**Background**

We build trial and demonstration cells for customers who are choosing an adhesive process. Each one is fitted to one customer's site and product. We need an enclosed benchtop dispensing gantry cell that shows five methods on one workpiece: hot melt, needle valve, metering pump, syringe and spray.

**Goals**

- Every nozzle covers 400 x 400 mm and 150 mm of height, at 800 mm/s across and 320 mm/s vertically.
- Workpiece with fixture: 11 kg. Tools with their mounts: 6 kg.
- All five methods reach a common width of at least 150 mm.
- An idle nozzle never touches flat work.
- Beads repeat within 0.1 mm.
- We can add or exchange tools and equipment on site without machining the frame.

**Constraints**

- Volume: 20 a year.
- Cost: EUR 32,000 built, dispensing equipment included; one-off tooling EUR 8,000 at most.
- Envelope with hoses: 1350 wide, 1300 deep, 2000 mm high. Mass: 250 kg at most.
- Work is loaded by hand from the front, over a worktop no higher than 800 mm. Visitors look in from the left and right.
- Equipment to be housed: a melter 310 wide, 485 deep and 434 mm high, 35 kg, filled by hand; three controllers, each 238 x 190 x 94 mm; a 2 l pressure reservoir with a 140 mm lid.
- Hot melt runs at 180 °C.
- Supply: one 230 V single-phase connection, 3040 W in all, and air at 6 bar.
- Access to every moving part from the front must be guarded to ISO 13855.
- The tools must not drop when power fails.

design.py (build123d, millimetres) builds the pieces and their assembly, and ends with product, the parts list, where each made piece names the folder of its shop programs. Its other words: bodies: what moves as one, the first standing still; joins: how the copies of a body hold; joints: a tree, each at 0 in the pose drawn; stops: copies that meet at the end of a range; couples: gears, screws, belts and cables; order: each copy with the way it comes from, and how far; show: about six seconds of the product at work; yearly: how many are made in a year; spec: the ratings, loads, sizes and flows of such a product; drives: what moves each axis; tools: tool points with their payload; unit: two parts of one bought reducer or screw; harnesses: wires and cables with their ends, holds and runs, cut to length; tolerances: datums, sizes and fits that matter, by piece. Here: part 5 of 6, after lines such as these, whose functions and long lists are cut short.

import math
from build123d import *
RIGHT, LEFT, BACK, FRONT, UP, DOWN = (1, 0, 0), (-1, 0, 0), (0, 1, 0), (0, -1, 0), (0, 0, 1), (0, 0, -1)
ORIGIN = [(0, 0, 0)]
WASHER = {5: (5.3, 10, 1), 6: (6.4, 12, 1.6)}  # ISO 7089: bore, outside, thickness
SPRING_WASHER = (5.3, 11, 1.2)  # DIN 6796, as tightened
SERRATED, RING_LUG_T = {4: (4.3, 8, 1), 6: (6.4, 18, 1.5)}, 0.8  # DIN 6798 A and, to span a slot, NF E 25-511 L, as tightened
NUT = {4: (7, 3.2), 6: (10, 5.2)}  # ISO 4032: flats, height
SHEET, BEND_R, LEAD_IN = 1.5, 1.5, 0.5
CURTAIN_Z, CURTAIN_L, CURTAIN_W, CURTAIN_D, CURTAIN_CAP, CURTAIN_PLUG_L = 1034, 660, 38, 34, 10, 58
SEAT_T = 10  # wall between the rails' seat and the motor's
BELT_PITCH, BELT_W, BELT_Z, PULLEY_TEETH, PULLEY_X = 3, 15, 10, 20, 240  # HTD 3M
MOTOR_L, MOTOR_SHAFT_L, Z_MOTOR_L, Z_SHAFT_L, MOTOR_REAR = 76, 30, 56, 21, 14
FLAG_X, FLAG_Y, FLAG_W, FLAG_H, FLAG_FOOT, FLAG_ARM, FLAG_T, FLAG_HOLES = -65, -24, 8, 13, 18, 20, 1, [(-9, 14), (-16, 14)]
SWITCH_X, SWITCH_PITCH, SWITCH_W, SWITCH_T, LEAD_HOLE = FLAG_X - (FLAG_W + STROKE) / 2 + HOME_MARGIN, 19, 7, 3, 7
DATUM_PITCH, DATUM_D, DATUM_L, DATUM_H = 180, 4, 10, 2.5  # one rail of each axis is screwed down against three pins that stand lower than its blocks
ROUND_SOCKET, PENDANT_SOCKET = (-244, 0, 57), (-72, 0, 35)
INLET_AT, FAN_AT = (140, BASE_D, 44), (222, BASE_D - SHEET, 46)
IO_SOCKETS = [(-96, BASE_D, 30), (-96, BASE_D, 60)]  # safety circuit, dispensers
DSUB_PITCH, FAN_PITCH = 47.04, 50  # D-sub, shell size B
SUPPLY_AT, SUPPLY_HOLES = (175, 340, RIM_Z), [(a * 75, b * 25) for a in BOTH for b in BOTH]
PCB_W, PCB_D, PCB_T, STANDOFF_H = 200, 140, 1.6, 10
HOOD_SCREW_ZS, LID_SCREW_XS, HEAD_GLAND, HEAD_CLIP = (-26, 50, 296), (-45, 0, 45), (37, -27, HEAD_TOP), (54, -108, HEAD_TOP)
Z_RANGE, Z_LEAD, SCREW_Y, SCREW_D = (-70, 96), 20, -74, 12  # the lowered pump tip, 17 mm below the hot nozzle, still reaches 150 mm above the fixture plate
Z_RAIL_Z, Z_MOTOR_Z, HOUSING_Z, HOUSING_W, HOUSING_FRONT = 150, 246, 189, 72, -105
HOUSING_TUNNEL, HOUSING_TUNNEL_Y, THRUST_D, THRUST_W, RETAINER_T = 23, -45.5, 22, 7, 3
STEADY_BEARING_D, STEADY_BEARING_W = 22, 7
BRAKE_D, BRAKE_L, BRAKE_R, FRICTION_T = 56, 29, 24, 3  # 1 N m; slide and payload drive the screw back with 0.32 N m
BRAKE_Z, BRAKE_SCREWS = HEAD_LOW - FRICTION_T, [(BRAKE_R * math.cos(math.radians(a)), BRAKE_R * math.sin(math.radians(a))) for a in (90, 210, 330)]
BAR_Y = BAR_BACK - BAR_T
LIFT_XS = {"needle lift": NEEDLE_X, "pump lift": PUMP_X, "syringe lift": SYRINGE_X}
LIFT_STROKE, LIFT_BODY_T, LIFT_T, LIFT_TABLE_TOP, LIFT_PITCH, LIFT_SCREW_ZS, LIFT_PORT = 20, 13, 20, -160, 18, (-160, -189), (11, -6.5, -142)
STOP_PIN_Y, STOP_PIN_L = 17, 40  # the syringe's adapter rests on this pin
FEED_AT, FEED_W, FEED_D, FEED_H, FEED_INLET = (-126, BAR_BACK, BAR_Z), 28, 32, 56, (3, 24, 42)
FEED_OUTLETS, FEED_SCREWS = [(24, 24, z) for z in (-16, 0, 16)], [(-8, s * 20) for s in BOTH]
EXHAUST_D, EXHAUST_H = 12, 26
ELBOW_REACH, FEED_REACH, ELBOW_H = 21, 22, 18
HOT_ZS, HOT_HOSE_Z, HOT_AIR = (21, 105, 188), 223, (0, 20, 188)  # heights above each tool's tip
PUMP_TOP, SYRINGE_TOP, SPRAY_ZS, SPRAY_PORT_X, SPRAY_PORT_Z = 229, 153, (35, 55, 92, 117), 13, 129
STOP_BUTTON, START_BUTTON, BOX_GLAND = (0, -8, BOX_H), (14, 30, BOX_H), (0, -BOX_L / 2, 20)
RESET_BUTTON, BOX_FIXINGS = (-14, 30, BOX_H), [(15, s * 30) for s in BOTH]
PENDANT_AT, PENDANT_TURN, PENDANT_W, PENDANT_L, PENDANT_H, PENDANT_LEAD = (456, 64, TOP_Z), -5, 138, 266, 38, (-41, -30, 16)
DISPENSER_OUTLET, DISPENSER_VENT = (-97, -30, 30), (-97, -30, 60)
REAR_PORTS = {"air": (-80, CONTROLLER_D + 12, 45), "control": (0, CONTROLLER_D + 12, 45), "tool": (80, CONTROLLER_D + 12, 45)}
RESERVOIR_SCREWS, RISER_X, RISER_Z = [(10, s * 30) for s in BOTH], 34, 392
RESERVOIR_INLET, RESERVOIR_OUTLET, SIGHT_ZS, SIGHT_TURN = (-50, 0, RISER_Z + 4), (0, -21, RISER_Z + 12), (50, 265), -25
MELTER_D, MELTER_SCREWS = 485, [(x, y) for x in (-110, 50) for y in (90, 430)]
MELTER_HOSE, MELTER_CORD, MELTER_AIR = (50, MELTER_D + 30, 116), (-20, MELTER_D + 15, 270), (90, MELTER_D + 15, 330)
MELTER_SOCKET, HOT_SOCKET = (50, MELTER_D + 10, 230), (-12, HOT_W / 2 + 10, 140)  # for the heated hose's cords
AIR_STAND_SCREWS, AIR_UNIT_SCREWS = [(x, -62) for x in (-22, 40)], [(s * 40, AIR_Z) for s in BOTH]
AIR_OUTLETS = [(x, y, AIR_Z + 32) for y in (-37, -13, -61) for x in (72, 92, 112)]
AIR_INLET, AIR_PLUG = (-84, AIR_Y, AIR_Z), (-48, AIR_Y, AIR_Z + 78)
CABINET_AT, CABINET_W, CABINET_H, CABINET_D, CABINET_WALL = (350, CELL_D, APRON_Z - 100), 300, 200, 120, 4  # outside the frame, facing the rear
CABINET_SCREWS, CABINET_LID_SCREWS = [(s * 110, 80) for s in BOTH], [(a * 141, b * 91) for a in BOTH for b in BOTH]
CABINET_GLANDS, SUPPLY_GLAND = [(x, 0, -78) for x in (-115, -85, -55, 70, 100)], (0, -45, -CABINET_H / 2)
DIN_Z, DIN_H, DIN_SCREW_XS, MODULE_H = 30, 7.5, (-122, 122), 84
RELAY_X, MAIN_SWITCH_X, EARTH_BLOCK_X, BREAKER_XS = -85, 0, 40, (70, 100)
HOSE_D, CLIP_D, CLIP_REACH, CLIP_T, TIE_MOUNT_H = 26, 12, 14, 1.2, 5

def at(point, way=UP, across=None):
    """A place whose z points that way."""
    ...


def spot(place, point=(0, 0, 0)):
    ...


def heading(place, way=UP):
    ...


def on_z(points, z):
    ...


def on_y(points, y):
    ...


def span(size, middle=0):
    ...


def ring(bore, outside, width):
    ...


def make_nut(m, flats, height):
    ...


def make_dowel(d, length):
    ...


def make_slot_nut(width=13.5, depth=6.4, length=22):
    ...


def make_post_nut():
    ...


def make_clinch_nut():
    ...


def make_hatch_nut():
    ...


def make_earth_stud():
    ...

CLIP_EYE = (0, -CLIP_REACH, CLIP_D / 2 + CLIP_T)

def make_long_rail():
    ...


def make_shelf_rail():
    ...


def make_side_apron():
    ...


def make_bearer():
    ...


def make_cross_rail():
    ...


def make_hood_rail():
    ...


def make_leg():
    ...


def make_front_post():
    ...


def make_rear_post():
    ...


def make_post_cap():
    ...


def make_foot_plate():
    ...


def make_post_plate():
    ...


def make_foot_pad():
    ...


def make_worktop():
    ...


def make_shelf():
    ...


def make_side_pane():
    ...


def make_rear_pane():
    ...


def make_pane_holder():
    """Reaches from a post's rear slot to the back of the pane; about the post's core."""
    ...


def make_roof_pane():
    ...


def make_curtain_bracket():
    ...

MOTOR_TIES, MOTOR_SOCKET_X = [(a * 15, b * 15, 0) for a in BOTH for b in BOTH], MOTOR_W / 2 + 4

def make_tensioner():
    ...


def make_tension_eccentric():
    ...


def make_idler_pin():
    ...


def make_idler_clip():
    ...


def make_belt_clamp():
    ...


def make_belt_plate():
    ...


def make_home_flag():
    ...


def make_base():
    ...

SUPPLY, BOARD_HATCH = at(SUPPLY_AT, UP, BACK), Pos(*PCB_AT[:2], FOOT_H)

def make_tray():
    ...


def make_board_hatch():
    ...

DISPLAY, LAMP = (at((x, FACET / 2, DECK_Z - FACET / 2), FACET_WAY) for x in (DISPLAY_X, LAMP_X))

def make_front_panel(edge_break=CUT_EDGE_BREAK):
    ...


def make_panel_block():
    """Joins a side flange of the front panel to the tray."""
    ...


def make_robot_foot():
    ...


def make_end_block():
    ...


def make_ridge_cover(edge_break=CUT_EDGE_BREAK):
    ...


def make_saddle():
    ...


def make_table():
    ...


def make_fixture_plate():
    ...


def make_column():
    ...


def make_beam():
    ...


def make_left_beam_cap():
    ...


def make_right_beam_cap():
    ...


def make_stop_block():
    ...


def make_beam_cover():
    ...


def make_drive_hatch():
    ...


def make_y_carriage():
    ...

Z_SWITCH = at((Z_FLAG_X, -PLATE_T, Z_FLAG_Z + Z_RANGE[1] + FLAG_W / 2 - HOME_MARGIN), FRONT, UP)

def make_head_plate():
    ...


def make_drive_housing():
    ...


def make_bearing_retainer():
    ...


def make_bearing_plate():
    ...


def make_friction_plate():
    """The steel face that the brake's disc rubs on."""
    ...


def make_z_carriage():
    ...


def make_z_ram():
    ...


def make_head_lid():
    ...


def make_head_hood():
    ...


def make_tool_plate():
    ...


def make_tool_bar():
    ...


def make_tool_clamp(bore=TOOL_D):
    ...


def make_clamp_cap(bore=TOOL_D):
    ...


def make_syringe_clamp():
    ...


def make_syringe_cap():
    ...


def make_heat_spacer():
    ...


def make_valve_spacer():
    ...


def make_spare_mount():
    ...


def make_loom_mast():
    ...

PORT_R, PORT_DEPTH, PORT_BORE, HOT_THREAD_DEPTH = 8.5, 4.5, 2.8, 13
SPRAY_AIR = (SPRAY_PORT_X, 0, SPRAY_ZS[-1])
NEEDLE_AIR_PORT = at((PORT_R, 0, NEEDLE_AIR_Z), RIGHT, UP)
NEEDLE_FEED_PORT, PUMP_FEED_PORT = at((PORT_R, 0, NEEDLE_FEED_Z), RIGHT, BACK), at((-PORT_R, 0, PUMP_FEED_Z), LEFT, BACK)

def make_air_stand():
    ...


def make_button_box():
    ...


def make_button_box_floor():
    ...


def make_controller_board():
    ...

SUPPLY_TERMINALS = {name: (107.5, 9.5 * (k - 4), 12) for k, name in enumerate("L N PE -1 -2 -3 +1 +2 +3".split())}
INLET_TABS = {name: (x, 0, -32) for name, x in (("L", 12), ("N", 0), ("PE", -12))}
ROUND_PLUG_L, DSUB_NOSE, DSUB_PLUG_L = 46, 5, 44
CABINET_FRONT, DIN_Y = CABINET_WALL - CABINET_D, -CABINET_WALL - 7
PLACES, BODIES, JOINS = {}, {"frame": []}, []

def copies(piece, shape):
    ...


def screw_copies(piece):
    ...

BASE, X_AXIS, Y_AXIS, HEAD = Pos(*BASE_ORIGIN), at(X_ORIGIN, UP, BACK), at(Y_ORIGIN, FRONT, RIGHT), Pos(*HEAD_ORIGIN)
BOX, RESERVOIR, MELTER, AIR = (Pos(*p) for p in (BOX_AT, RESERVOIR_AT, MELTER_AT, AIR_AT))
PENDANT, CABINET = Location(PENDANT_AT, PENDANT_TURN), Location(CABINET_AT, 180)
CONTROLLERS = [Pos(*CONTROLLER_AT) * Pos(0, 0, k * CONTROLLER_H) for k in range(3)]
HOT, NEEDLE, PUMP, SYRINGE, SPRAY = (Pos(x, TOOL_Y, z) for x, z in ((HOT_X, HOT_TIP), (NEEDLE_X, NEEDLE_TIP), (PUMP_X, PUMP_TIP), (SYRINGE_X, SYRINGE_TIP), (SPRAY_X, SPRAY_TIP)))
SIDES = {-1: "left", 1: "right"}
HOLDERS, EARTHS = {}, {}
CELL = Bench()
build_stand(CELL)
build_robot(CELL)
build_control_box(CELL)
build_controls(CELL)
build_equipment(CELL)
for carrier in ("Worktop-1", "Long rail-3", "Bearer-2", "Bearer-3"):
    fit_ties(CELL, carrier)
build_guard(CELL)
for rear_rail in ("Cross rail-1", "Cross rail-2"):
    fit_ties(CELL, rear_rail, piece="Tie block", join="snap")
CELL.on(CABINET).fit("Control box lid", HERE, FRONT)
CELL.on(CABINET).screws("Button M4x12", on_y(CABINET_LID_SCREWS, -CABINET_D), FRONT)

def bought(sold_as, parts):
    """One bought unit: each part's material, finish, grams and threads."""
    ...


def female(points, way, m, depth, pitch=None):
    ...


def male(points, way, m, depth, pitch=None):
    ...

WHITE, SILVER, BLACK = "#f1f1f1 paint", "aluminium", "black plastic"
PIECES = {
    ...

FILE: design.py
    **bought("pressure reservoir 2 l, 0.7 MPa, with regulator, relief valve and vent cock", {
        "Reservoir tank": ("stainless steel", "chrome", 4200, female(on_z(RESERVOIR_SCREWS, 0), UP, 6, 11)), "Reservoir lid": ("stainless steel", "stainless steel", 2100),
        "Reservoir regulator": ("nylon", BLACK, 30), "Reservoir outlet": ("PP", BLACK, 20), "Vent lever": ("steel", "#d01c1c paint", 20), "Vent silencer": ("PP", BLACK, 10)}),
    **bought("hot-melt unit 5 l with air-driven piston pump, 230 V 2150 W with thermostat and thermal cut-out", {
        "Melter body": ("steel", "#35373b paint", 15500, female(on_z(MELTER_SCREWS, 0), UP, 6, 12)), "Melter cover": ("steel", "#e8e8ea paint", 5500),
        "Melter console": ("ABS", "#b4b5b9 plastic", 600), "Melter keypad": ("PC", "#c6d8e2 plastic", 90), "Melter display": ("PC", "#33456f plastic", 3),
        "Melter blue lamp": ("PC", "#12a5ee plastic", 0.4), "Melter red lamp": ("PC", "#ee2a44 plastic", 0.4), "Melter green lamp": ("PC", "#0b9468 plastic", 0.4),
        "Melter isolator": ("nylon", "#e3222b plastic", 30), "Melter lid": ("aluminium", "#35373b paint", 1300), "Melt tank": ("aluminium", SILVER, 7000),
        "Melter manifold": ("aluminium", SILVER, 2700), "Melter pump": ("steel", "steel", 2300)}),
    **bought("air preparation unit G1/4 with dump valve, five pilot valves and a regulator in the spray line, 24 V 9 W", {
        "Air regulator": ("aluminium", "#595a5c paint", 380, female(on_y(AIR_UNIT_SCREWS, 0), FRONT, 5, 8)), "Air filter bowl": ("PC", "#47484a plastic", 40),
        "Air regulator knob": ("ABS", "#123f7d plastic", 35), "Air gauge": ("ABS", BLACK, 10), "Air dial": ("aluminium", "white paint", 7),
        "Air dump valve": ("aluminium", "black paint", 350), "Air manifold": ("aluminium", SILVER, 480), "Air pilot valve": ("aluminium", "black paint", 120),
        "Air lift valve": ("aluminium", "black paint", 35), "Spray regulator": ("ABS", BLACK, 15)}),
    **bought("emergency stop button 16 mm, 30 mm head, twist release, 2 NC", {"Stop button": ("nylon", "#e0262b plastic", 22, male(ORIGIN, DOWN, 16, 12, 1))}),
    **bought("yellow legend disc 40 for a 16 mm stop button", {"Stop legend": ("PC", "#f2c81e plastic", 0.6)}),
    **bought("push button 16 mm, 1 NO, 24 V 1 A", {"Start button": ("nylon", BLACK, 10, male(ORIGIN, DOWN, 16, 12, 1))}),
    **bought("flat push button 16 mm, white, 1 NO, 24 V 1 A", {"Reset button": ("nylon", "white plastic", 8, male(ORIGIN, DOWN, 16, 12, 1))}),
    **bought("panel nut M16 x 1", {"Button nut": ("brass", "nickel", 3, female(ORIGIN, UP, 16, 3, 1))}),
    **bought("panel nut M20 x 1", {"Socket nut": ("brass", "nickel", 5, female(ORIGIN, UP, 20, 3, 1))}),
    **bought("teach pendant, RS-232, 24 V 3 W", {
        "Pendant case": ("ABS", "#2fa6e2 plastic", 620), "Pendant keypad": ("ABS", "#7dbbe0 plastic", 30), "Pendant display": ("PC", "#a9cde6 plastic", 12), "Pendant boot": ("nylon", BLACK, 7)}),
    **bought("circular panel socket, 7 pins, M20 x 1", {"Round socket": ("zinc", "nickel", 40, male(ORIGIN, DOWN, 20, 9, 1), male([(0, 0, 3)], UP, 20, 10, 1))}),
    **bought("circular cable plug, 7 pins, with screw ring", {"Round plug": ("zinc", "nickel", 55, female([(0, 0, 4)], UP, 20, 9, 1))}),
    **bought("D-sub 25 panel socket with M3 inserts", {"Dsub socket": ("steel", "nickel", 14, female([(x, 0, -SHEET) for x in span(DSUB_PITCH)], DOWN, 3, 5))}),
    **bought("D-sub jack post M3", {"Jack post": ("brass", "nickel", 1, male(ORIGIN, DOWN, 3, 6), female([(0, 0, DSUB_NOSE)], DOWN, 3, 4))}),
    **bought("D-sub 25 plug in a metal hood with thumb screws", {"Pendant plug": ("zinc", "nickel", 60, male([(x, 0, DSUB_NOSE) for x in span(DSUB_PITCH)], DOWN, 3, 3.4))}),
    **bought("enclosed power supply 230 V to 48 V 350 W, 215 x 115 x 30, trimmed to 44 V", {"Power supply": ("aluminium", SILVER, 660, female(on_z(SUPPLY_HOLES, 0), UP, 4, 5))}),
    **bought("axial fan 60 x 60 x 25, 24 V 2 W", {"Fan": ("PBT", BLACK, 55)}),
    **bought("IEC C14 inlet with two-pole switch and 4 A fuse, 250 V, snap-in", {"Mains inlet": ("nylon", BLACK, 30)}),
    **bought("snap-in LED display module, 3 digits, serial, 5 V", {"Program display": ("nylon", "#8c8c90 plastic", 8)}),
    **bought("snap-in LED lamp 8 mm, 5 V", {"Ready lamp": ("nylon", "#5d625d plastic", 1)}),
    **bought("polycarbonate enclosure 300 x 200 x 120, with six M16 entries", {"Control box": (
        "PC", "#c9cbcc plastic", 900, female(CABINET_GLANDS, FRONT, 16, CABINET_WALL), female([SUPPLY_GLAND], UP, 16, CABINET_WALL),
        female(on_y(CABINET_LID_SCREWS, CABINET_FRONT), BACK, 4, 12), female([(x, DIN_Y, DIN_Z) for x in DIN_SCREW_XS], BACK, 4, 10))}),
    **bought("lid for enclosure 300 x 200, with a well for rail devices", {"Control box lid": ("PC", "#c9cbcc plastic", 330)}),
    **bought("DIN rail 35 x 7.5, cut to 264", {"Din rail": ("steel", "zinc steel", 95)}),
    **bought("residual-current main switch, 2 poles, 25 A 30 mA, lockable", {"Main switch": ("nylon", "#e4e4e0 plastic", 200)}),
    **bought("circuit breaker 1P+N, C10, 230 V", {"Circuit breaker": ("nylon", "#e4e4e0 plastic", 120)}),
    **bought("circuit breaker 1P+N, C16, 230 V", {"Melter breaker": ("nylon", "#e4e4e0 plastic", 120)}),
    **bought("earth terminal block, 4 ways, 4 mm2", {"Earth block": ("nylon", "#7fae2c plastic", 70)}),
    **bought("configurable safety relay, PL e, two-channel inputs, four pulse-tested 2 A outputs with safe delay, feedback loop, monitored reset, 24 V 3 W", {"Safety relay": ("nylon", "#f0c814 plastic", 280)}),
}


# ---------------------------------------------------------------- wiring

def end(on, by, frame, point, out, row=None, **more):
    return {"on": on, "by": by, "at": spot(frame, point), "out": heading(frame, out), **({"row": heading(frame, row)} if row else {}), **more}


def header(ref):
    return {"board": "Controller board-1", "ref": ref}


def stripped(frame, point, along):
    return {"by": "strip", "at": spot(frame, point), "along": heading(frame, along)}


def ties(d, *names, slant=0, lean=0):
    """Ties round a bundle d across, on these mounts. It slants on their face, and leans toward it."""
    return {name: {"tie": HOLDERS[name][0], "at": spot(HOLDERS[name][1], (0, 0, TIE_MOUNT_H + d / 2)), "along": heading(HOLDERS[name][1] * Rot(Z=slant) * Rot(Y=lean), RIGHT)}
            for name in names}


def clips(*names):
    return {name: {"by": HOLDERS[name][0], "at": spot(HOLDERS[name][1], CLIP_EYE), "along": heading(HOLDERS[name][1], RIGHT)} for name in names}


def tied(*via):
    return {"via": list(via), "cover": "ties"}


def gland(k, piece="Cable gland", z=12):
    place = PLACES[piece][k - 1]
    return {"by": f"{piece}-{k}", "at": spot(place, (0, 0, z)), "along": heading(place)}


COLOURS = 2 * "white brown green yellow grey pink blue red black violet orange".split()
SWITCH_COLOURS = ("brown", "blue", "black")
COIL_AMPS, MELTER_AMPS, ROBOT_AMPS = 2.8, 11.6, 1.6


def wires(nets, start, finish, size, amps, first=1, colours=COLOURS):
    """One wire a net, from the pins of start, beginning with first, to those of finish."""
    return [[net, f"{start}.{first + k}", f"{finish}.{k + 1}", f"{size} {colour}", amps] for k, (net, colour) in enumerate(zip(nets.split(), colours))]


def cable(kind, d, start, finish, nets, amps, pins=None, far_pins=None, colours=COLOURS):
    nets = nets.split()
    plain = range(1, len(nets) + 1)
    cores = zip(nets, map(str, pins or plain), map(str, far_pins or plain), colours, amps if isinstance(amps, list) else [amps] * len(nets))
    return {"kind": kind, "d": d, "from": start, "to": finish, "cores": [list(core) for core in cores]}


def coil_nets(axis):
    return f"{axis}_B1 {axis}_B2 {axis}_A2 {axis}_A1"


def axis_cables(axis):
    return [cable("4x0.34 grey control cable", 5.2, "board", f"{axis} coils", coil_nets(axis), COIL_AMPS),
            cable("3x0.14 grey control cable", 3.5, "board", f"{axis} switch", f"+5V GND {axis}_HOME", 0.03, pins=(5, 6, 7), colours=SWITCH_COLOURS)]


def lug(name, m, out):
    copy, place = EARTHS[name]
    return {"on": copy, "by": f"ring M{m}", "at": spot(place), "out": out, "row": heading(place)}


def earth_wire(start, finish, size="1.5 mm2"):
    return ["PE", start, finish, f"{size} green-yellow", 0]


def hose(kind, d, start, finish):
    return {"kind": kind, "d": d, "from": start, "to": finish}


def din_end(on, x, side, pitch=9):
    return end(on, "ferrule", CABINET, (x, -38, DIN_Z + side * MODULE_H / 2), (0, 0, side), RIGHT, pitch=pitch)


def relay_end(pins, y):
    return end("Safety relay-1", f"pluggable 3.81 {pins}", CABINET, (RELAY_X, y, DIN_Z - MODULE_H / 2), DOWN, RIGHT, fitted_in_place=True)


# Inline plugs, by the lead that ends there: its partner, pins, place, the way to the board, body
INLINE = {"X home lead": ("X axis.X switch", 3, (136, 140, 783), BACK, "frame"), "Y home lead": ("Y axis.Y switch", 3, (-90, 628, 1245), RIGHT, "frame"),
          "Z home lead": ("Z axis.Z switch", 3, spot(HEAD, (50, -58, 196)), UP, "head"), "Brake lead": ("Z axis.brake coil", 2, spot(HEAD, (52, -24, 60)), UP, "head")}


def inline(lead, on_lead=False, **more):
    partner, pins, point, way, body = INLINE[lead]
    return {"by": f"JST SM {pins}", "at": point, "out": [-v if on_lead else v for v in way], "mates": partner if on_lead else f"{lead}.plug", "body": body, **more}


def home_lead(axis, switch, length):
    """The switch's own lead, which gets its housing once it is threaded."""
    return {"name": f"{axis} home lead", "after": HOLDERS["Z axis"][0], "ends": {"switch": switch, "plug": inline(f"{axis} home lead", True, fitted_in_place=True)},
            "runs": [["switch", length, "plug"]], "wires": wires(f"+5V GND {axis}_HOME", "switch", "plug", "AWG26", 0.03, 1, SWITCH_COLOURS)}


MAINS_COLOURS, LAST = ("brown", "blue", "green-yellow"), "Post cap-4"


def mains_cord(name, far, device, x, earth_way, k, mm2, amps, outside, inside, holds=None):
    """A three-core cord from outside, through gland k of its size, to a device and the earth block."""
    piece, d = {1.5: ("Cable gland", 8), 2.5: ("Power gland", 9.5)}[mm2]
    place = PLACES[piece][k - 1]
    return {"name": name, "after": LAST,
            "ends": {"far": far, "jacket": stripped(place, (0, 0, -18), DOWN), "device": din_end(device, x, -1), "earth": din_end("Earth block-1", EARTH_BLOCK_X + 7 * earth_way, -1)},
            "holds": {"gland": gland(k, piece), **(holds or {})},
            "runs": [["far", *outside, "gland", 30, "jacket"], {"via": ["jacket", inside[0], "device"], "cover": "sleeve"}, ["jacket", inside[1], "earth"]],
            "cables": [cable(f"3x{mm2} black mains cable", d, "far", "jacket", "L N PE", amps, colours=MAINS_COLOURS)],
            "wires": wires("L N", "jacket", "device", f"{mm2} mm2", amps, 1, MAINS_COLOURS) + [earth_wire("jacket.3", "earth.1", f"{mm2} mm2")]}


def curtain_cable(s, role, k, nets, relay, run, under=(), d=5.5):
    place, side = PLACES["Curtain plug"][s > 0], SIDES[s]
    return {"name": f"{role} cable", "after": LAST,
            "ends": {"bar": end(f"{role} socket-1", "M12 5", place, (0, 0, CURTAIN_PLUG_L), UP, drawn=f"Curtain plug-{1 + (s > 0)}"), "relay": relay},
            "holds": {**ties(d, *(f"{side} {where}" for where in ("front", "middle", "rear", "apron")), *under), "gland": gland(k, "Signal gland")},
            "runs": [["bar", 295, [s * 582, -16, 890], [s * 566, -8, 800], [s * 560, 20, 738], f"{side} front", 351, f"{side} middle", 401, f"{side} rear", *run, "relay"]],
            "cables": [cable("4x0.34 light grey sensor cable", d, "bar", "relay", nets, 0.2, pins=(1, 3, 2, 4))]}


def feed_branch(name, k, size, tool, run, holds=None):
    return {"name": name, "after": LAST, "ends": {"cock": end("Feed manifold-1", "fitting", FEED, FEED_OUTLETS[k], RIGHT), "tool": tool}, "holds": holds or {},
            "runs": [["cock", *run, "tool"]], "cables": [hose(f"clear PE hose {size}", int(size[0]), "cock", "tool")]}


INLET, ROUND_FACE, PENDANT_FACE = BASE * at(INLET_AT, BACK), BASE * at(ROUND_SOCKET, FRONT), BASE * at(PENDANT_SOCKET, FRONT)
SAFETY_FACE, OUTPUT_FACE = (BASE * at(socket, BACK) for socket in IO_SOCKETS)
STOP_NETS = "STOP1_OUT STOP1_IN STOP2_OUT STOP2_IN"
BOX_NETS, PENDANT_NETS, SAFETY_NETS = STOP_NETS + " AUX START RESET", "AUX GND TX RX", f"AUX GND {STOP_NETS} RESET ENABLE DRIVE1 FEEDBACK DRIVE2 AIR"
M8_PINS = (1, 3, 4, 2)  # IEC 61076-2-104: supply, 0 V, signal and, on four poles only, a second signal
UNIT_NETS, VALVE_NETS = ("TOOLS GND SHOT1", "TOOLS GND SHOT2", "TOOLS GND SHOT3 ENABLE"), "AIR GND ENABLE SPRAY HOT LIFT1 LIFT2 LIFT3"
OUTPUT_NETS, SAFETY_AMPS = " ".join((*UNIT_NETS, VALVE_NETS)), [1.7, 0.5] + 5 * [0.01] + [1.1] + 4 * [0.1]
FEED = HEAD * Pos(*FEED_AT)
MOTOR_SOCKET = (PULLEY_X - MOTOR_SOCKET_X, 0, MOTOR_REAR / 2 - SEAT_T - MOTOR_L)
AIR_ELBOW_END, FEED_ELBOW_END = ((ELBOW_H, 0, reach - PORT_R) for reach in (ELBOW_REACH, FEED_REACH))

# Supply rails
#   230 V, 13.2 A, in 2.5 mm2: supply cord, residual-current main switch, a C16 breaker for the melter (9.4 A) with its hose and valve (2.2 A), and a C10 for the robot
#     (1.6 A, fused 4 A in its inlet).
#   +44V, 7.3 A: the power supply, fused 7 A on the board.
#   VM, 44 V, 4.5 A: +44V through the force-guided relays K1 and K2 in series and a soft start, for the three DRV8452 drivers (2.8 A rms, 4 A peak a coil; half at rest).
#   +24V, 3.6 A: a converter on the board. AUX, fused 2.5 A, feeds fan, pendant, buttons, curtain and the safety relay with its outputs; TOOLS, fused 2 A, the three controllers.
#   +5V, 0.5 A, and +3V3: converter and regulator on the board, for home switches, display and processor. When the mains fail, they and VM outlast the Z brake's closing.
# Outputs of the safety relay, 24 V; it finds a short on any of them by test pulses, and then opens all four. The reset button closes them, and only the start button starts.
#   ENABLE falls at once with the stop button or the curtain: it feeds the Z brake (0.4 A), the pilot valves and the metering pump's motor, and has the axes braked.
#   DRIVE1 and DRIVE2 fall 0.12 s later, and each opens its relay, whatever the program does. FEEDBACK, through the relays' break contacts, bars the reset if one has stuck.
#   AIR, for the dump valve, falls with the stop button alone.
# From the curtain's break to the cut are 0.164 s, for which ISO 13855 asks 330 mm; the tools are 345 mm behind it, the table only 75.
# For loading, the axes park at their home switches, and each cycle takes its zero from them as it leaves.
# X motor and home switch: J2, "X axis". Y: J3, "Y axis". Z with its brake: J4, "Z axis". Fan: J5. The three buttons: J6, "Button box cable". Pendant: J7. Display: J8.
# Safety relay: J9, "Safety cable". Controllers and pilot valves: J10, "Output cables".
HARNESSES = [
    {"name": "Robot mains", "after": HOLDERS["output socket"][0],
     "ends": {"inlet": end("Mains inlet-1", "spade 4.8", INLET, (6, 0, INLET_TABS["L"][2]), DOWN, LEFT, pitch=12),
              "inlet earth": end("Mains inlet-1", "spade 4.8", INLET, INLET_TABS["PE"], DOWN),
              "supply": end("Power supply-1", "ferrule", BASE * SUPPLY, SUPPLY_TERMINALS["N"], RIGHT, BACK, pitch=9.5),
              "stud": lug("mains", 4, RIGHT)},
     "holds": {**ties(5, "mains"), "fork": {"at": [246, 556, 745], "along": [0.7, -0.7, 0]}},
     "runs": [["inlet", 41, "fork", 30, "mains", 75, "supply"], ["inlet earth", 65, "stud"], ["stud", 53, "fork"]],
     "wires": wires("L N", "inlet", "supply", "0.75 mm2", ROBOT_AMPS, 1, MAINS_COLOURS) + [earth_wire("inlet earth.1", "stud.1", "0.75 mm2"), earth_wire("stud.1", "supply.3", "0.75 mm2")]},
    {"name": "Robot earth", "after": HOLDERS["output socket"][0],
     "ends": {"tray": lug("front", 4, FRONT), "panel": lug("panel", 4, BACK), "casting": {**lug("base", 4, FRONT), "after": "@tray"}},
     "runs": [["tray", 54, "panel"], ["tray", 165, [42, 68, 748], [84, 78, 765], [96, 70, 812], "casting"]], "wires": [earth_wire("tray.1", "panel.1"), earth_wire("tray.1", "casting.1")]},
    {"name": "Board supply", "after": HOLDERS["output socket"][0],
     "ends": {"board": header("J1"), "supply": end("Power supply-1", "ferrule", BASE * SUPPLY, (107.5, 14.25, 12), RIGHT, FRONT, pitch=9.5)},
     "holds": ties(4.2, "supply lead"), "runs": [["board", 175, [70, 400, 780], [110, 460, 765], "supply lead", 125, [225, 492, 742], "supply"]],
     "wires": wires("VIN GND", "board", "supply", "AWG18", 7, 1, ("red", "black"))},
    {"name": "Fan lead", "after": HOLDERS["output socket"][0],
     "ends": {"board": header("J5"), "motor": end("Fan-1", "lead", BASE * Pos(*FAN_AT), (-30, -20, -20), LEFT)},
     "holds": ties(2, "fan", "fan board"), "runs": [["board", 90, "fan board", 135, [62, 508, 736], "fan", 205, [165, 545, 736], [205, 603, 736], "motor"]],
     "wires": wires("AUX GND", "board", "motor", "AWG26", 0.1, 1, ("red", "black"))},
    {"name": "Button socket lead", "after": HOLDERS["output socket"][0],
     "ends": {"board": header("J6"), "socket": end("Round socket-1", "solder", ROUND_FACE, (0, 0, -14), DOWN, RIGHT, pitch=2.2)},
     "holds": ties(5.9, "box socket"), "runs": [["board", 190, "box socket", 90, "socket"]], "cables": [cable("7x0.25 grey control cable", 5.9, "board", "socket", BOX_NETS, 0.1)]},
    {"name": "Pendant socket lead", "after": HOLDERS["output socket"][0],
     "ends": {"board": header("J7"), "socket": end("Dsub socket-3", "solder", PENDANT_FACE, (0, 0, -10), DOWN, RIGHT, pitch=2.77)},
     "holds": ties(4.3, "pendant socket"), "runs": [["board", 195, "pendant socket", 85, "socket"]], "cables": [cable("4x0.25 grey control cable", 4.3, "board", "socket", PENDANT_NETS, 0.15)]},
    {"name": "Display lead", "after": HOLDERS["output socket"][0],
     "ends": {"board": header("J8"), "digits": end("Program display-1", "lead", BASE * DISPLAY, (0, 0, -9), DOWN), "lamp": end("Ready lamp-1", "lead", BASE * LAMP, (0, 0, -9), DOWN)},
     "holds": {**ties(3, "display"), "fork": {"at": [-112, 48, 785], "along": FRONT}},
     "runs": [tied("board", 185, "display", 85, "fork"), ["fork", 50, [-110, 36, 800], "digits"], ["fork", 70, [-90, 34, 795], "lamp"]],
     "wires": wires("+5V GND DISP_CLK DISP_DIO", "board", "digits", "AWG26", 0.05) + wires("LAMP GND", "board", "lamp", "AWG26", 0.01, 5)},
    {"name": "Safety socket lead", "after": HOLDERS["output socket"][0],
     "ends": {"board": header("J9"), "socket": end("Dsub socket-1", "solder", SAFETY_FACE, (0, 0, -10), DOWN, RIGHT, pitch=2.77)},
     "holds": ties(7.4, "safety board", "safety socket"), "runs": [["board", 145, [80, 325, 780], "safety board", 185, "safety socket", 80, "socket"]],
     "cables": [cable("12x0.25 grey control cable", 7.4, "board", "socket", SAFETY_NETS, SAFETY_AMPS)]},
    {"name": "Output socket lead", "after": HOLDERS["output socket"][0],
     "ends": {"board": header("J10"), "socket": end("Dsub socket-2", "solder", OUTPUT_FACE, (0, 0, -10), DOWN, RIGHT, pitch=2.77)},
     "holds": ties(8.7, "output board", "output socket"), "runs": [["board", 180, [85, 290, 780], "output board", 230, [55, 478, 752], "output socket", 90, "socket"]],
     "cables": [cable("18x0.25 grey control cable", 8.7, "board", "socket", OUTPUT_NETS, 0.8)]},
    home_lead("X", end("Home switch-1", "lead", X_AXIS, (SWITCH_X, FLAG_Y, 0), DOWN), 94),
    {"name": "X axis", "after": HOLDERS["Z axis"][0],
     "ends": {"board": header("J2"), "X coils": end("Belt motor caps-1", "JST XH 4", X_AXIS, MOTOR_SOCKET, LEFT, BACK), "X switch": inline("X home lead")},
     "holds": {**ties(3.5, "X home"), **ties(5.2, "X axis"), "fork": {"at": [100, 400, 800], "along": [-0.6, -0.3, -0.7]}},
     "runs": [["X switch", 100, "X home", 195, [120, 322, 788], "fork"], ["X coils", 145, [114, 500, 780], "X axis", 46, "fork", 118, [64, 390, 780], "board"]],
     "cables": axis_cables("X")},
    home_lead("Y", end("Home switch-2", "lead", Y_AXIS, (SWITCH_X, FLAG_Y, 0), DOWN), 104),
    {"name": "Y axis", "after": HOLDERS["Z axis"][0],
     "ends": {"board": {**header("J3"), "fitted_in_place": True},
              "Y coils": end("Belt motor caps-2", "JST XH 4", Y_AXIS, MOTOR_SOCKET, LEFT, BACK), "Y switch": inline("Y home lead")},
     "holds": {**ties(7.5, "Y axis", "beam"), **ties(5.2, "beam middle", "Y motor")},
     "runs": [tied("board", 150, [-108, 385, 790], "Y axis", 665, [-136, 505, 786], [-140, 570, 800], [-140, 587, 840], [-141, 585, 1000], [-140, 587, 1186], [-120, 605, 1215], "beam"),
              ["beam", 105, [-35, 627, 1220], "Y switch"], ["beam", 176, "beam middle", 156, "Y motor", 88, "Y coils"]],
     "cables": axis_cables("Y")},
    home_lead("Z", end("Home switch-3", "lead", HEAD * Z_SWITCH, (0, -6.3, 12), FRONT), 62),  # this switch is the version with its lead at the side
    {"name": "Brake lead", "after": HOLDERS["Z axis"][0],
     "ends": {"coil": end("Brake body-1", "lead", HEAD, (BRAKE_D / 2, SCREW_Y, BRAKE_Z - 15), RIGHT), "plug": inline("Brake lead", True)},
     "holds": ties(3.1, "brake"), "runs": [["coil", 108, [148, 470, 1185], "brake", 50, "plug"]], "wires": wires("ENABLE BRAKE", "coil", "plug", "AWG24", 0.4, 1, ("red", "black"))},
    {"name": "Z axis", "after": HOLDERS["Z axis"][0],
     "ends": {"board": {**header("J4"), "fitted_in_place": True}, "jacket": {**stripped(HEAD * Pos(*HEAD_GLAND), (0, 0, -37), DOWN), "body": "head"},
              "Z coils": end("Z motor caps-1", "JST XH 4", HEAD, (MOTOR_SOCKET_X, SCREW_Y, Z_MOTOR_Z + Z_MOTOR_L - MOTOR_REAR / 2), RIGHT, BACK),
              "Z switch": inline("Z home lead"), "brake coil": inline("Brake lead")},
     "holds": {**ties(7.8, "Z axis"), **ties(23.2, "conduit bend", "conduit"), **ties(2.5, "Z home"),
               "beam gland": gland(1, "Conduit fitting", 14), "head gland": gland(2, "Conduit fitting", 14)},
     "runs": [["board", 165, [-56, 385, 780], [-92, 398, 788], "Z axis", 675, [-118, 505, 786], [-130, 570, 800], [-132, 587, 840], [-131, 585, 1000], [-132, 587, 1186],
               [-128, 598, 1240], "beam gland"],
              {"via": ["beam gland", 323, [-122, 602, 1385], [-85, 635, 1424], [-44, 665, 1380], "conduit bend", 96, "conduit", 731, [125, 675, 1270], [150, 685, 1380],
                       [148, 672, 1516], [146, 630, 1631], [141, 565, 1676], [137, 507, 1636], "head gland"], "cover": "conduit 17"},
              ["head gland", 51, "jacket", 72, "Z home", 140, "brake coil"], ["jacket", 90, [148, 475, 1500], "Z coils"], ["jacket", 80, "Z switch"]],
     "cables": [cable("10x0.34 black robot cable", 7.8, "board", "jacket", coil_nets("Z") + " +5V GND Z_HOME ENABLE BRAKE", 4 * [COIL_AMPS] + 3 * [0.03] + 2 * [0.4])],
     "wires": wires(coil_nets("Z"), "jacket", "Z coils", "0.34 mm2", COIL_AMPS) + wires("+5V GND Z_HOME", "jacket", "Z switch", "0.34 mm2", 0.03, 5, COLOURS[4:])
     + wires("ENABLE BRAKE", "jacket", "brake coil", "0.34 mm2", 0.4, 8, COLOURS[7:])},
    {"name": "Button box cable", "after": "Cable gland-3",
     "ends": {"plug": end("Round socket-1", "M17 7", ROUND_FACE, (0, 0, ROUND_PLUG_L), UP, drawn="Round plug-1", after="Round plug-1"), "jacket": stripped(BOX, (0, -38, BOX_GLAND[2]), BACK),
              "stop": end("Stop button-1", "solder", BOX * Pos(*STOP_BUTTON), (0, 0, -33.5), DOWN, RIGHT, pitch=2.7),
              "start": end("Start button-1", "solder", BOX * Pos(*START_BUTTON), (0, 0, -28), DOWN, RIGHT, pitch=8),
              "reset": end("Reset button-1", "solder", BOX * Pos(*RESET_BUTTON), (0, 0, -28), DOWN, RIGHT, pitch=8)},
     "holds": {"gland": gland(3), "fork": {"at": spot(BOX, (-8, 6, 7)), "along": [0.5, 0.87, 0]}},
     "runs": [["plug", 725, [-162, -54, 766], [-179, -66, 728], [-239, -50, 636], [-304, -40, 571], [-372, -34, 541], [-415, -32, 568], [-445, -30, 631], [-484, -12, 718], [-505, 50, 734],
               "gland", 30, "jacket"], ["jacket", 36, "stop"], ["jacket", 55, [-529, 160, 730], "fork", 40, "start"], ["fork", 31, "reset"]],
     "cables": [cable("7x0.25 black control cable", 7.5, "plug", "jacket", BOX_NETS, 0.1)],
     "wires": wires(STOP_NETS, "jacket", "stop", "0.25 mm2", 0.1) + wires("AUX START", "jacket", "start", "0.25 mm2", 0.1, 5, COLOURS[4:])
     + [["AUX", "start.1", "reset.1", "0.25 mm2 grey", 0.1], ["RESET", "jacket.7", "reset.2", "0.25 mm2 blue", 0.1]]},

    {"name": "Pendant cable", "after": "Pendant plug-1",
     "ends": {"plug": end("Dsub socket-3", "D-sub 25", PENDANT_FACE, (0, 0, DSUB_PLUG_L), UP, drawn="Pendant plug-1"), "pendant": end("Pendant boot-1", "lead", PENDANT, PENDANT_LEAD, FRONT)},
     "holds": {name: {"at": point, "along": along} for name, point, along in (  # the spare length hangs free; these holds are its own crossings, tied
         ("down", [231, -46, 434], [0.5, 0, -0.87]), ("in", [232, -28, 322], [-0.85, 0, -0.53]), ("loop", [222, -42, 205], RIGHT), ("over", [240, -44, 312], LEFT),
         ("out", [245, -56, 308], [-0.75, 0, 0.66]), ("up", [231, -34, 430], [0.5, 0, 0.87]))},
     "runs": [["plug", 415, [30, -58, 738], [90, -58, 645], "down"], tied("down", 130, [256, -38, 365], "in"), ["in", 215, [185, -32, 303], [166, -36, 258], [182, -40, 218], "loop"],
              tied("loop", 175, [262, -42, 220], [279, -42, 260], [268, -44, 300], "over"), ["over", 285, [209, -50, 280], [204, -54, 235], [232, -56, 200], [270, -56, 245], "out"],
              tied("out", 150, [212, -52, 335], [204, -44, 368], "up"), ["up", 395, [364, -28, 639], [404, -14, 722], "pendant"]],
     "cables": [cable("4x0.5 black control cable", 8, "plug", "pendant", PENDANT_NETS, 0.15)]},
    mains_cord("Supply cord", {"by": "open", "at": [0, 1100, 5.5], "out": FRONT}, "Main switch-1", MAIN_SWITCH_X, -1, 2, 2.5, MELTER_AMPS + ROBOT_AMPS,
               (775, [5, 1010, 15], [12, 960, 70], [35, 925, 180], [100, 925, 310], [200, 935, 365], [310, 945, 385]), (70, 80)),
    mains_cord("Melter cord", end("Melter body-1", "lead", MELTER, MELTER_CORD, BACK), "Melter breaker-1", BREAKER_XS[0], 0, 1, 2.5, MELTER_AMPS,
               (360, [-365, 620, 500], [-300, 675, 595], "melter cord", 655, [50, 690, 590], [230, 740, 520], [278, 820, 494]), (75, 85), ties(9.5, "melter cord")),
    mains_cord("Robot cord", end("Mains inlet-1", "C13", INLET, (8, 2, 2), UP, RIGHT), "Circuit breaker-1", BREAKER_XS[1], 1, 2, 1.5, ROBOT_AMPS,
               (180, "robot cord", 135, [177, 900, 732], "cord drop", 315, [180, 890, 570], [205, 830, 515], [245, 825, 494]), (75, 100), ties(8, "robot cord", "cord drop")),
    {"name": "Breaker links", "after": "Circuit breaker-1",
     "ends": {"switch": din_end("Main switch-1", MAIN_SWITCH_X, 1), "melter": din_end("Melter breaker-1", BREAKER_XS[0], 1), "robot": din_end("Circuit breaker-1", BREAKER_XS[1], 1)},
     "runs": [["switch", 100, "melter"], ["melter", 46, "robot"]],
     "wires": wires("L N", "switch", "melter", "2.5 mm2", MELTER_AMPS + ROBOT_AMPS, 1, MAINS_COLOURS) + wires("L N", "melter", "robot", "1.5 mm2", ROBOT_AMPS, 1, MAINS_COLOURS)},
    {"name": "Frame earth", "after": LAST,
     "ends": {"block": din_end("Earth block-1", EARTH_BLOCK_X, 1), "frame": lug("frame", 6, LEFT)},
     "runs": [["block", 100, "frame"]], "wires": [earth_wire("block.1", "frame.1", "2.5 mm2")]},
    {"name": "Guard earth", "after": LAST,  # bridges the coated post plate
     "ends": {"leg": lug("leg", 6, UP), "post": lug("post", 6, DOWN)}, "runs": [["leg", 68, [582, 910, 718], "post"]], "wires": [earth_wire("leg.1", "post.1", "2.5 mm2")]},
    {"name": "Safety cable", "after": LAST,
     "ends": {"robot": end("Dsub socket-1", "D-sub 25", SAFETY_FACE, (0, 0, DSUB_NOSE), UP, RIGHT, keyed="pin 25 blanked"), "relay": relay_end(12, -86)},
     "holds": {**ties(7.4, "safety cable", "safety drop", "safety under"), "gland": gland(1)},
     "runs": [["robot", 145, "safety cable", 178, [32, 900, 730], "safety drop", 305, [60, 900, 600], [130, 868, 590], "safety under", 310, [345, 840, 590], [390, 800, 520],
               "gland", 135, "relay"]],
     "cables": [cable("12x0.25 grey control cable", 7.4, "robot", "relay", SAFETY_NETS, SAFETY_AMPS)]},
    curtain_cable(-1, "Emitter", 2, "AUX GND", relay_end(2, -68),
                  (205, [-553, 905, 724], [-520, 915, 680], "left apron", 215, [-380, 910, 630], "left under", 271, "middle under", 435, [120, 820, 615], [280, 775, 615], "right under",
                   265, [445, 765, 580], [438, 800, 505], "gland", 115), ("left under", "middle under", "right under")),
    curtain_cable(1, "Receiver", 1, "AUX GND OSSD1 OSSD2", relay_end(4, -50), (165, [535, 900, 730], "right apron", 295, [508, 895, 570], [495, 835, 520], [468, 830, 494], "gland", 105)),
    {"name": "Output cables", "after": LAST,
     "ends": {"robot": end("Dsub socket-2", "D-sub 25", OUTPUT_FACE, (0, 0, DSUB_NOSE), UP, RIGHT, keyed="pin 24 blanked"), "valves": end("Air dump valve-1", "M12 8", AIR, AIR_PLUG, UP),
              **{f"unit {k + 1}": end(case, f"M8 {len(UNIT_NETS[k].split())}", CONTROLLERS[k], REAR_PORTS["control"], BACK, exit=RIGHT, keyed="by length")
                 for k, case in enumerate(("Dispenser case-1", "Dispenser case-2", "Pump controller case-1"))}},
     "holds": {**ties(12, "outputs"), **ties(9.4, "controls"), **ties(6.3, "valve cable")},
     "runs": [["robot", 170, [-25, 745, 750], "outputs", 165, "controls", 115, "unit 1"], ["controls", 185, "unit 2"], ["controls", 285, "unit 3"],
              ["outputs", 255, [-150, 820, 750], [-160, 900, 740], "valve cable", 295, [-180, 830, 530], "valves"]],
     "cables": [*[cable("4x0.25 black sensor cable", 4.5, "robot", f"unit {k}", nets, 0.5, pins=range(3 * k - 2, 3 * k + 2), far_pins=M8_PINS) for k, nets in enumerate(UNIT_NETS, 1)],
                cable("8x0.25 black sensor cable", 6.3, "robot", "valves", VALVE_NETS, 0.3, pins=range(11, 19))]},
    {"name": "Shop air", "after": LAST,
     "ends": {"wall": {"by": "open", "at": [-60, 1100, 5.5], "out": FRONT}, "inlet": end("Air dump valve-1", "fitting", AIR, AIR_INLET, LEFT)},
     "holds": ties(10, "stand"),
     "runs": [["wall", 740, [-58, 990, 25], [-45, 935, 150], [-12, 915, 280], [8, 880, 380], [-20, 815, 425], "stand", 255, [-250, 785, 405], [-280, 765, 355], "inlet"]],
     "cables": [hose("blue PU hose", 10, "wall", "inlet")]},
    {"name": "Melter air", "after": LAST,
     "ends": {"block": end("Air manifold-1", "fitting", AIR, AIR_OUTLETS[0], UP), "pump": end("Melter body-1", "fitting", MELTER, MELTER_AIR, BACK)},
     "runs": [["block", 430, [-90, 725, 450], [-220, 650, 510], "pump"]], "cables": [hose("blue PU hose", 6, "block", "pump")]},
    {"name": "Air lines", "after": LAST,
     "ends": {**{f"block {k}": end("Air manifold-1", "fitting", AIR, AIR_OUTLETS[n], UP) for k, n in ((1, 1), (2, 2), (3, 4))},
              **{f"user {k + 1}": end(f"Dispenser case-{k + 1}", "fitting", CONTROLLERS[k], REAR_PORTS["air"], BACK) for k in range(2)},
              "user 3": end("Reservoir regulator-1", "fitting", RESERVOIR, RESERVOIR_INLET, LEFT)},
     "holds": {**ties(12.5, "air drop", "air"), **ties(6, "air left"), "fork": {"at": [-55, 775, 450], "along": [-0.15, 0.45, 0.88]}},
     "runs": [["block 1", 105, "fork", 285, [-82, 895, 580], "air drop", 170, [-110, 895, 735], "air", 282, "air left", 650, [-525, 800, 728], [-530, 650, 790], [-555, 585, 920], [-574, 545, 1020],
               [-572, 533, 1095], "user 3"], ["block 2", 110, "fork"], ["block 3", 100, "fork"], ["air", 275, [-380, 858, 758], "user 1"], ["air", 315, [-330, 858, 780], [-402, 848, 850], "user 2"]],
     "cables": [hose("blue PU hose", 6, f"block {k}", f"user {k}") for k in (1, 2, 3)]},
    {"name": "Needle valve air", "after": LAST,
     "ends": {"dispenser": end("Dispenser port-3", "fitting", CONTROLLERS[1], DISPENSER_OUTLET, FRONT, exit=(0.76, -0.27, 0.59)),
              "valve": end("Air elbow-1", "fitting", HEAD * NEEDLE * NEEDLE_AIR_PORT, AIR_ELBOW_END, RIGHT)},
     "runs": [["dispenser", 975, [-340, 540, 955], [-250, 505, 1060], [-160, 465, 1170], [-60, 420, 1255], [30, 380, 1265], [90, 358, 1190], "valve"]],
     "cables": [hose("light blue PU hose", 6, "dispenser", "valve")]},
    # The leads of the hose's and the valve's heaters and sensors, and the valve's earth, run inside the hose's jacket; only its two end cords are drawn
    {"name": "Hose cord", "after": LAST,
     "ends": {"melter": end("Melter body-1", "M23 9", MELTER, MELTER_SOCKET, BACK, exit=DOWN), "cuff": end("Melter manifold-1", "mould", MELTER * Pos(*MELTER_HOSE), (0, -8, 11), UP)},
     "runs": [["melter", 96, "cuff"]], "cables": [{"kind": "9x0.5 black silicone cable", "d": 8, "from": "melter", "to": "cuff", "amps": 2.2}]},
    {"name": "Hot valve cord", "after": LAST,
     "ends": {"cuff": end("Hose union-1", "mould", HEAD * HOT * Rot(Z=30), (0, 12.5, HOT_HOSE_Z - 11), BACK), "valve": end("Hot valve cylinder-1", "M12 power 5", HEAD * HOT, HOT_SOCKET, BACK, exit=UP)},
     "runs": [["cuff", 92, "valve"]],
     "cables": [cable("5x0.5 black silicone cable", 6, "cuff", "valve", "HEATER_L HEATER_N PE PT100_A PT100_B", [0.9, 0.9, 0, 0.01, 0.01], colours=(*MAINS_COLOURS, "white", "grey"))]},
    {"name": "Heated hose", "after": LAST,
     "ends": {"melter": end("Melter manifold-1", "fitting", MELTER, MELTER_HOSE, BACK), "valve": end("Hose union-1", "fitting", HEAD * HOT, (0, 0, HOT_HOSE_Z), UP)},
     "holds": {**ties(HOSE_D, "hose", "hose behind", slant=-30, lean=14), **ties(HOSE_D, "hose drop")},
     "runs": [["valve", 940, [-30, 370, 1305], [-130, 420, 1375], [-215, 505, 1390], [-270, 615, 1395], [-285, 730, 1425], [-250, 820, 1505], "hose",
               222, [-106, 885, 1666], "hose behind", 805, [50, 925, 1420], [120, 920, 1100], "hose drop", 1110, [80, 990, 600], [-120, 1030, 430], [-285, 860, 320], "melter"]],
     "cables": [hose("dark green heated hose", HOSE_D, "melter", "valve")]},
    {"name": "Hot valve air", "after": LAST,
     "ends": {"block": end("Air manifold-1", "fitting", AIR, AIR_OUTLETS[5], UP), "valve": end("Hot exhaust valve-1", "fitting", HEAD * HOT * Pos(*HOT_AIR), (0, 0, EXHAUST_H), UP)},
     "holds": {**ties(8, "tube", "tube behind", slant=-20), **ties(8, "tube drop")},
     "runs": [["valve", 904, [-15, 395, 1290], [-110, 440, 1385], [-215, 515, 1425], [-280, 615, 1435], [-300, 735, 1460], [-270, 830, 1530], "tube",
               200, [-148, 885, 1655], "tube behind", 810, [20, 915, 1430], [78, 912, 1100], "tube drop", 620, [55, 950, 650], [-32, 900, 480], [-32, 800, 440], "block"]],
     "cables": [hose("orange PTFE hose", 8, "block", "valve")]},
    # At 6 bar, 6 mm of bore to the manifold and 4 mm beyond it bring 30 ml a minute of a 10 Pa s adhesive; a 1 mm bead at 200 mm/s takes 9.4
    {"name": "Adhesive line", "after": LAST,
     "ends": {"tank": end("Reservoir outlet-1", "fitting", RESERVOIR, RESERVOIR_OUTLET, FRONT), "manifold": end("Feed manifold-1", "fitting", FEED, FEED_INLET, UP)},
     "runs": [["tank", 790, [-470, 440, 1090], [-370, 430, 1030], [-260, 470, 1070], [-175, 450, 1165], [-90, 440, 1230], [-30, 428, 1180], "manifold"]],
     "cables": [hose("clear PE hose 8x6", 8, "tank", "manifold")]},
    feed_branch("Needle valve feed", 0, "6x4", end("Feed elbow-1", "fitting", HEAD * NEEDLE * NEEDLE_FEED_PORT, FEED_ELBOW_END, RIGHT), (175, [50, 435, 1035], [95, 415, 1002])),
    feed_branch("Pump feed", 1, "6x4", end("Feed elbow-2", "fitting", HEAD * PUMP * PUMP_FEED_PORT, FEED_ELBOW_END, RIGHT), (210, [60, 450, 1052], [110, 435, 1020])),
    feed_branch("Spray feed", 2, "4x2.5", end("Spray valve-1", "fitting", HEAD * SPRAY, (-SPRAY_PORT_X, 0, SPRAY_PORT_Z), UP),
                (130, "spray feed", 250, [195, 428, 1095], [215, 410, 1140], [213, 365, 1148]), ties(4, "spray feed")),
    {"name": "Tool loom", "after": LAST,
     "ends": {"pump": end("Pump drive-1", "lead", HEAD * PUMP, (0, 0, PUMP_TOP), UP), "syringe": end("Syringe adapter-1", "fitting", HEAD * SYRINGE, (0, 0, SYRINGE_TOP), UP),
              "spray": end("Spray exhaust valve-1", "fitting", HEAD * SPRAY * Pos(*SPRAY_AIR), (0, 0, EXHAUST_H), UP),
              **{lift: end(f"Lift body-{k}", "fitting", HEAD * Pos(x, BAR_Y), LIFT_PORT, UP) for k, (lift, x) in enumerate(LIFT_XS.items(), 1)},
              **{f"{lift} valve": end("Air manifold-1", "fitting", AIR, point, UP) for lift, point in zip(LIFT_XS, AIR_OUTLETS[6:])},
              "controller": end("Pump controller case-1", "M8 4", CONTROLLERS[2], REAR_PORTS["tool"], BACK, exit=RIGHT, keyed="pins, where the control lead has sockets"),
              "dispenser": end("Dispenser port-1", "fitting", CONTROLLERS[0], DISPENSER_OUTLET, FRONT), "block": end("Air manifold-1", "fitting", AIR, AIR_OUTLETS[3], UP)},
     "holds": {**clips("mast clip", "head clip", "beam clip"), **ties(12, "loom"), **ties(7.9, "spray air"),
               "fork": {"at": [-200, 700, 990], "along": [0, 0.3, -0.95]}, "valve fork": {"at": [-100, 775, 490], "along": [0.3, -0.55, -0.78]}},
     "runs": [["pump", 280, [137, 350, 1240], [142, 334, 1256], [150, 322, 1236], [160, 335, 1185], [176, 374, 1152], "mast clip"], ["syringe", 120, "mast clip"], ["spray", 115, "mast clip"],
              ["needle lift", 170, [100, 386, 1125], [160, 388, 1140], "mast clip"], ["pump lift", 120, "mast clip"], ["syringe lift", 105, "mast clip"],
              {"via": ["mast clip", 496, [208, 370, 1256], [220, 315, 1331], [194, 295, 1456], [168, 345, 1541], "head clip"], "cover": "spiral"},
              {"via": ["head clip", 696, [165, 530, 1576], [160, 640, 1526], [158, 705, 1396], [130, 690, 1240], "loom"], "cover": "spiral"},
              {"via": ["loom", 142, "beam clip", 330, [-180, 664, 1195], [-228, 668, 1120], [-205, 682, 1045], "fork"], "cover": "spiral"},
              ["fork", 185, [-195, 770, 935], "controller"], ["fork", 515, [-204, 640, 850], [-230, 570, 800], [-320, 560, 740], [-410, 555, 745], "dispenser"],
              tied("fork", 435, [-160, 810, 800], [-128, 900, 745], "spray air", 245, [-120, 885, 585], "valve fork"), ["valve fork", 150, "block"],
              *[["valve fork", length, f"{lift} valve"] for lift, length in zip(LIFT_XS, (160, 165, 175))]],
     "cables": [cable("4x0.14 black robot cable", 4, "controller", "pump", "PUMP_A PUMP_B PUMP_PULSE PUMP_RETURN", 0.4), hose("black PU hose", 4, "dispenser", "syringe"),
                hose("clear PU hose", 4, "block", "spray"), *[hose("clear PU hose", 3, f"{lift} valve", lift) for lift in LIFT_XS]]},
]

if __name__ == "__main__":
    assembly = Compound(children=[
        *copies("Leg", make_leg()),  # Leg
        *copies("Long rail", make_long_rail()),  # Long rail
        *copies("Shelf rail", make_shelf_rail()),  # Shelf rail
        *copies("Side apron", make_side_apron()),  # Side apron
        *copies("Bearer", make_bearer()),  # Bearer
        *copies("Front post", make_front_post()),  # Front post
        *copies("Rear post", make_rear_post()),  # Rear post
        *copies("Cross rail", make_cross_rail()),  # Cross rail
        *copies("Hood rail", make_hood_rail()),  # Hood rail
        *copies("Foot plate", make_foot_plate()),  # Foot plate
        *copies("Post plate", make_post_plate()),  # Post plate
        *copies("Worktop", make_worktop()),  # Worktop
        *copies("Shelf", make_shelf()),  # Shelf
        *copies("Side pane", make_side_pane()),  # Side pane
        *copies("Roof pane", make_roof_pane()),  # Roof pane
        *copies("Rear pane", make_rear_pane()),  # Rear pane
        *copies("Base", make_base()),  # Base
        *copies("Column", make_column()),  # Column
        *copies("Beam", make_beam()),  # Beam
        *copies("Front panel", make_front_panel()),  # Front panel
        *copies("Ridge cover", make_ridge_cover()),  # Ridge cover
        *copies("Drive hatch", make_drive_hatch()),  # Drive hatch
        *copies("Tray", make_tray()),  # Tray
        *copies("Board hatch", make_board_hatch()),  # Board hatch
        *copies("Home flag", make_home_flag()),  # Home flag
        *copies("Belt plate", make_belt_plate()),  # Belt plate
        *copies("Bearing retainer", make_bearing_retainer()),  # Bearing retainer
        *copies("Button box floor", make_button_box_floor()),  # Button box floor
        *copies("Friction plate", make_friction_plate()),  # Friction plate
        *copies("Curtain bracket", make_curtain_bracket()),  # Curtain bracket
        *copies("Air stand", make_air_stand()),  # Air stand
        *copies("Beam cover", make_beam_cover()),  # Beam cover
        *copies("Head hood", make_head_hood()),  # Head hood
        *copies("End block", make_end_block()),  # End block
        *copies("Head lid", make_head_lid()),  # Head lid
        *copies("Saddle", make_saddle()),  # Saddle
        *copies("Table", make_table()),  # Table
        *copies("Tensioner", make_tensioner()),  # Tensioner
        *copies("Belt clamp", make_belt_clamp()),  # Belt clamp
        *copies("Stop block", make_stop_block()),  # Stop block
        *copies("Y carriage", make_y_carriage()),  # Y carriage
        *copies("Head plate", make_head_plate()),  # Head plate
        *copies("Drive housing", make_drive_housing()),  # Drive housing
        *copies("Bearing plate", make_bearing_plate()),  # Bearing plate
        *copies("Z carriage", make_z_carriage()),  # Z carriage
        *copies("Z ram", make_z_ram()),  # Z ram
        *copies("Tool plate", make_tool_plate()),  # Tool plate
        *copies("Tool bar", make_tool_bar()),  # Tool bar
        *copies("Valve spacer", make_valve_spacer()),  # Valve spacer
        *copies("Spare mount", make_spare_mount()),  # Spare mount
        *copies("Loom mast", make_loom_mast()),  # Loom mast
        *copies("Robot foot", make_robot_foot()),  # Robot foot
        *copies("Tension eccentric", make_tension_eccentric()),  # Tension eccentric
        *copies("Pane holder", make_pane_holder()),  # Pane holder
        *copies("Panel block", make_panel_block()),  # Panel block
        *copies("Fixture plate", make_fixture_plate()),  # Fixture plate
        *copies("Tool clamp", make_tool_clamp()),  # Tool clamp
        *copies("Clamp cap", make_clamp_cap()),  # Clamp cap
        *copies("Syringe clamp", make_syringe_clamp()),  # Syringe clamp
        *copies("Syringe cap", make_syringe_cap()),  # Syringe cap
        *copies("Idler pin", make_idler_pin()),  # Idler pin
        *copies("Heat spacer", make_heat_spacer()),  # Heat spacer
        *copies("Left beam cap", make_left_beam_cap()),  # Left beam cap
        *copies("Right beam cap", make_right_beam_cap()),  # Right beam cap
        *copies("Button box", make_button_box()),  # Button box
        *copies("Controller board", make_controller_board()),  # Controller board
        *screw_copies("Button screw M3x6 with nylon lock patch"),  # Button screw M3x6 with nylon lock patch
        *screw_copies("Button screw M3x8 with nylon lock patch"),  # Button screw M3x8 with nylon lock patch
        *screw_copies("Button screw M4x10 with nylon lock patch"),  # Button screw M4x10 with nylon lock patch
        *screw_copies("Button screw M4x12 with nylon lock patch"),  # Button screw M4x12 with nylon lock patch
        *screw_copies("Button screw M4x16 with nylon lock patch"),  # Button screw M4x16 with nylon lock patch
        *screw_copies("Button screw M4x35 with nylon lock patch"),  # Button screw M4x35 with nylon lock patch
        *screw_copies("Button screw M4x5 with nylon lock patch"),  # Button screw M4x5 with nylon lock patch
        *screw_copies("Button screw M4x8 with nylon lock patch"),  # Button screw M4x8 with nylon lock patch
        *screw_copies("Button screw M5x10 with nylon lock patch"),  # Button screw M5x10 with nylon lock patch
        *screw_copies("Button screw M6x10"),  # Button screw M6x10
        *screw_copies("Button screw M6x12"),  # Button screw M6x12
        *screw_copies("Button screw M6x16"),  # Button screw M6x16
        *screw_copies("Button screw M6x25"),  # Button screw M6x25
        *screw_copies("Button screw M8x20"),  # Button screw M8x20
        *screw_copies("Cap screw M3x10 with nylon lock patch"),  # Cap screw M3x10 with nylon lock patch
        *screw_copies("Cap screw M3x16 with nylon lock patch"),  # Cap screw M3x16 with nylon lock patch
        *screw_copies("Cap screw M3x40 with nylon lock patch"),  # Cap screw M3x40 with nylon lock patch
        *screw_copies("Cap screw M4x10 with nylon lock patch"),  # Cap screw M4x10 with nylon lock patch
        *screw_copies("Cap screw M4x12 with nylon lock patch"),  # Cap screw M4x12 with nylon lock patch
        *screw_copies("Cap screw M4x16 with nylon lock patch"),  # Cap screw M4x16 with nylon lock patch
        *screw_copies("Cap screw M4x20 with nylon lock patch"),  # Cap screw M4x20 with nylon lock patch
        *screw_copies("Cap screw M4x25 with nylon lock patch"),  # Cap screw M4x25 with nylon lock patch
        *screw_copies("Cap screw M4x30 with nylon lock patch"),  # Cap screw M4x30 with nylon lock patch
        *screw_copies("Cap screw M4x40 with nylon lock patch"),  # Cap screw M4x40 with nylon lock patch
        *screw_copies("Cap screw M4x8 with nylon lock patch"),  # Cap screw M4x8 with nylon lock patch
        *screw_copies("Cap screw M5x12 with nylon lock patch"),  # Cap screw M5x12 with nylon lock patch
        *screw_copies("Cap screw M5x16 with nylon lock patch"),  # Cap screw M5x16 with nylon lock patch
        *screw_copies("Cap screw M5x30 with nylon lock patch"),  # Cap screw M5x30 with nylon lock patch
        *screw_copies("Cap screw M5x40"),  # Cap screw M5x40
        *screw_copies("Cap screw M5x45 with nylon lock patch"),  # Cap screw M5x45 with nylon lock patch
        *screw_copies("Cap screw M6x20"),  # Cap screw M6x20
        *screw_copies("Cap screw M6x35"),  # Cap screw M6x35
        *screw_copies("Cap screw M8x25"),  # Cap screw M8x25
        *screw_copies("Countersunk screw M3x12 with nylon lock patch"),  # Countersunk screw M3x12 with nylon lock patch
        *screw_copies("Countersunk screw M4x12 with nylon lock patch"),  # Countersunk screw M4x12 with nylon lock patch
        *screw_copies("Countersunk screw M4x16 with nylon lock patch"),  # Countersunk screw M4x16 with nylon lock patch
        *screw_copies("Countersunk screw M5x10 with nylon lock patch"),  # Countersunk screw M5x10 with nylon lock patch
        *screw_copies("Countersunk screw M6x20"),  # Countersunk screw M6x20
        *screw_copies("Countersunk screw M8x20"),  # Countersunk screw M8x20
        *screw_copies("Countersunk screw M8x30"),  # Countersunk screw M8x30
        *screw_copies("Set screw M4x5 with nylon lock patch"),  # Set screw M4x5 with nylon lock patch
        *screw_copies("Set screw M6x25"),  # Set screw M6x25
        *copies("Washer M5", ring(*WASHER[5])),  # Washer M5
        *copies("Washer M6", ring(*WASHER[6])),  # Washer M6
        *copies("Nut M4", make_nut(4, *NUT[4])),  # Nut M4
        *copies("Earth nut", make_nut(4, *NUT[4])),  # Earth nut
        *copies("Nut M6", make_nut(6, *NUT[6])),  # Nut M6
        *copies("Foot lock nut", make_nut(12, 18, 6)),  # Foot lock nut
        *copies("Dowel 4x16", make_dowel(4, 16)),  # Dowel 4x16
        *copies("Dowel 4x10", make_dowel(DATUM_D, DATUM_L)),  # Dowel 4x10
        *copies("Dowel 4x30", make_dowel(4, 30)),  # Dowel 4x30
        *copies("Dowel 4x40", make_dowel(4, STOP_PIN_L)),  # Dowel 4x40
        *copies("Dowel 6x16", make_dowel(6, 16)),  # Dowel 6x16
        *copies("Clinch nut", make_clinch_nut()),  # Clinch nut
        *copies("Hatch nut", make_hatch_nut()),  # Hatch nut
        *copies("Earth stud", make_earth_stud()),  # Earth stud
        *copies("Standoff", ring(3, 4.2, STANDOFF_H)),  # Standoff
        *copies("Idler clip", make_idler_clip()),  # Idler clip
        *copies("Bearing 685 inner", ring(5, 6.9, 5)),  # Bearing 685 inner
        *copies("Bearing 685 outer", ring(7, 11, 5)),  # Bearing 685 outer
        *copies("Bearing 608 inner", ring(8, 12.5, STEADY_BEARING_W)),  # Bearing 608 inner
        *copies("Bearing 608 outer", ring(12.6, STEADY_BEARING_D, STEADY_BEARING_W)),  # Bearing 608 outer
        *copies("Serrated washer M4", ring(*SERRATED[4])),  # Serrated washer M4
        *copies("Serrated washer M6", ring(*SERRATED[6])),  # Serrated washer M6
        *copies("Spring washer M5", ring(*SPRING_WASHER)),  # Spring washer M5
        *copies("Bearing 708 inner", ring(8, 13, THRUST_W)),  # Bearing 708 inner
        *copies("Bearing 708 outer", ring(13.1, THRUST_D, THRUST_W)),  # Bearing 708 outer
        *copies("Slot nut", make_slot_nut()),  # Slot nut
        *copies("Post nut", make_post_nut()),  # Post nut
        *copies("Post cap", make_post_cap()),  # Post cap
        *copies("Foot pad", make_foot_pad()),  # Foot pad
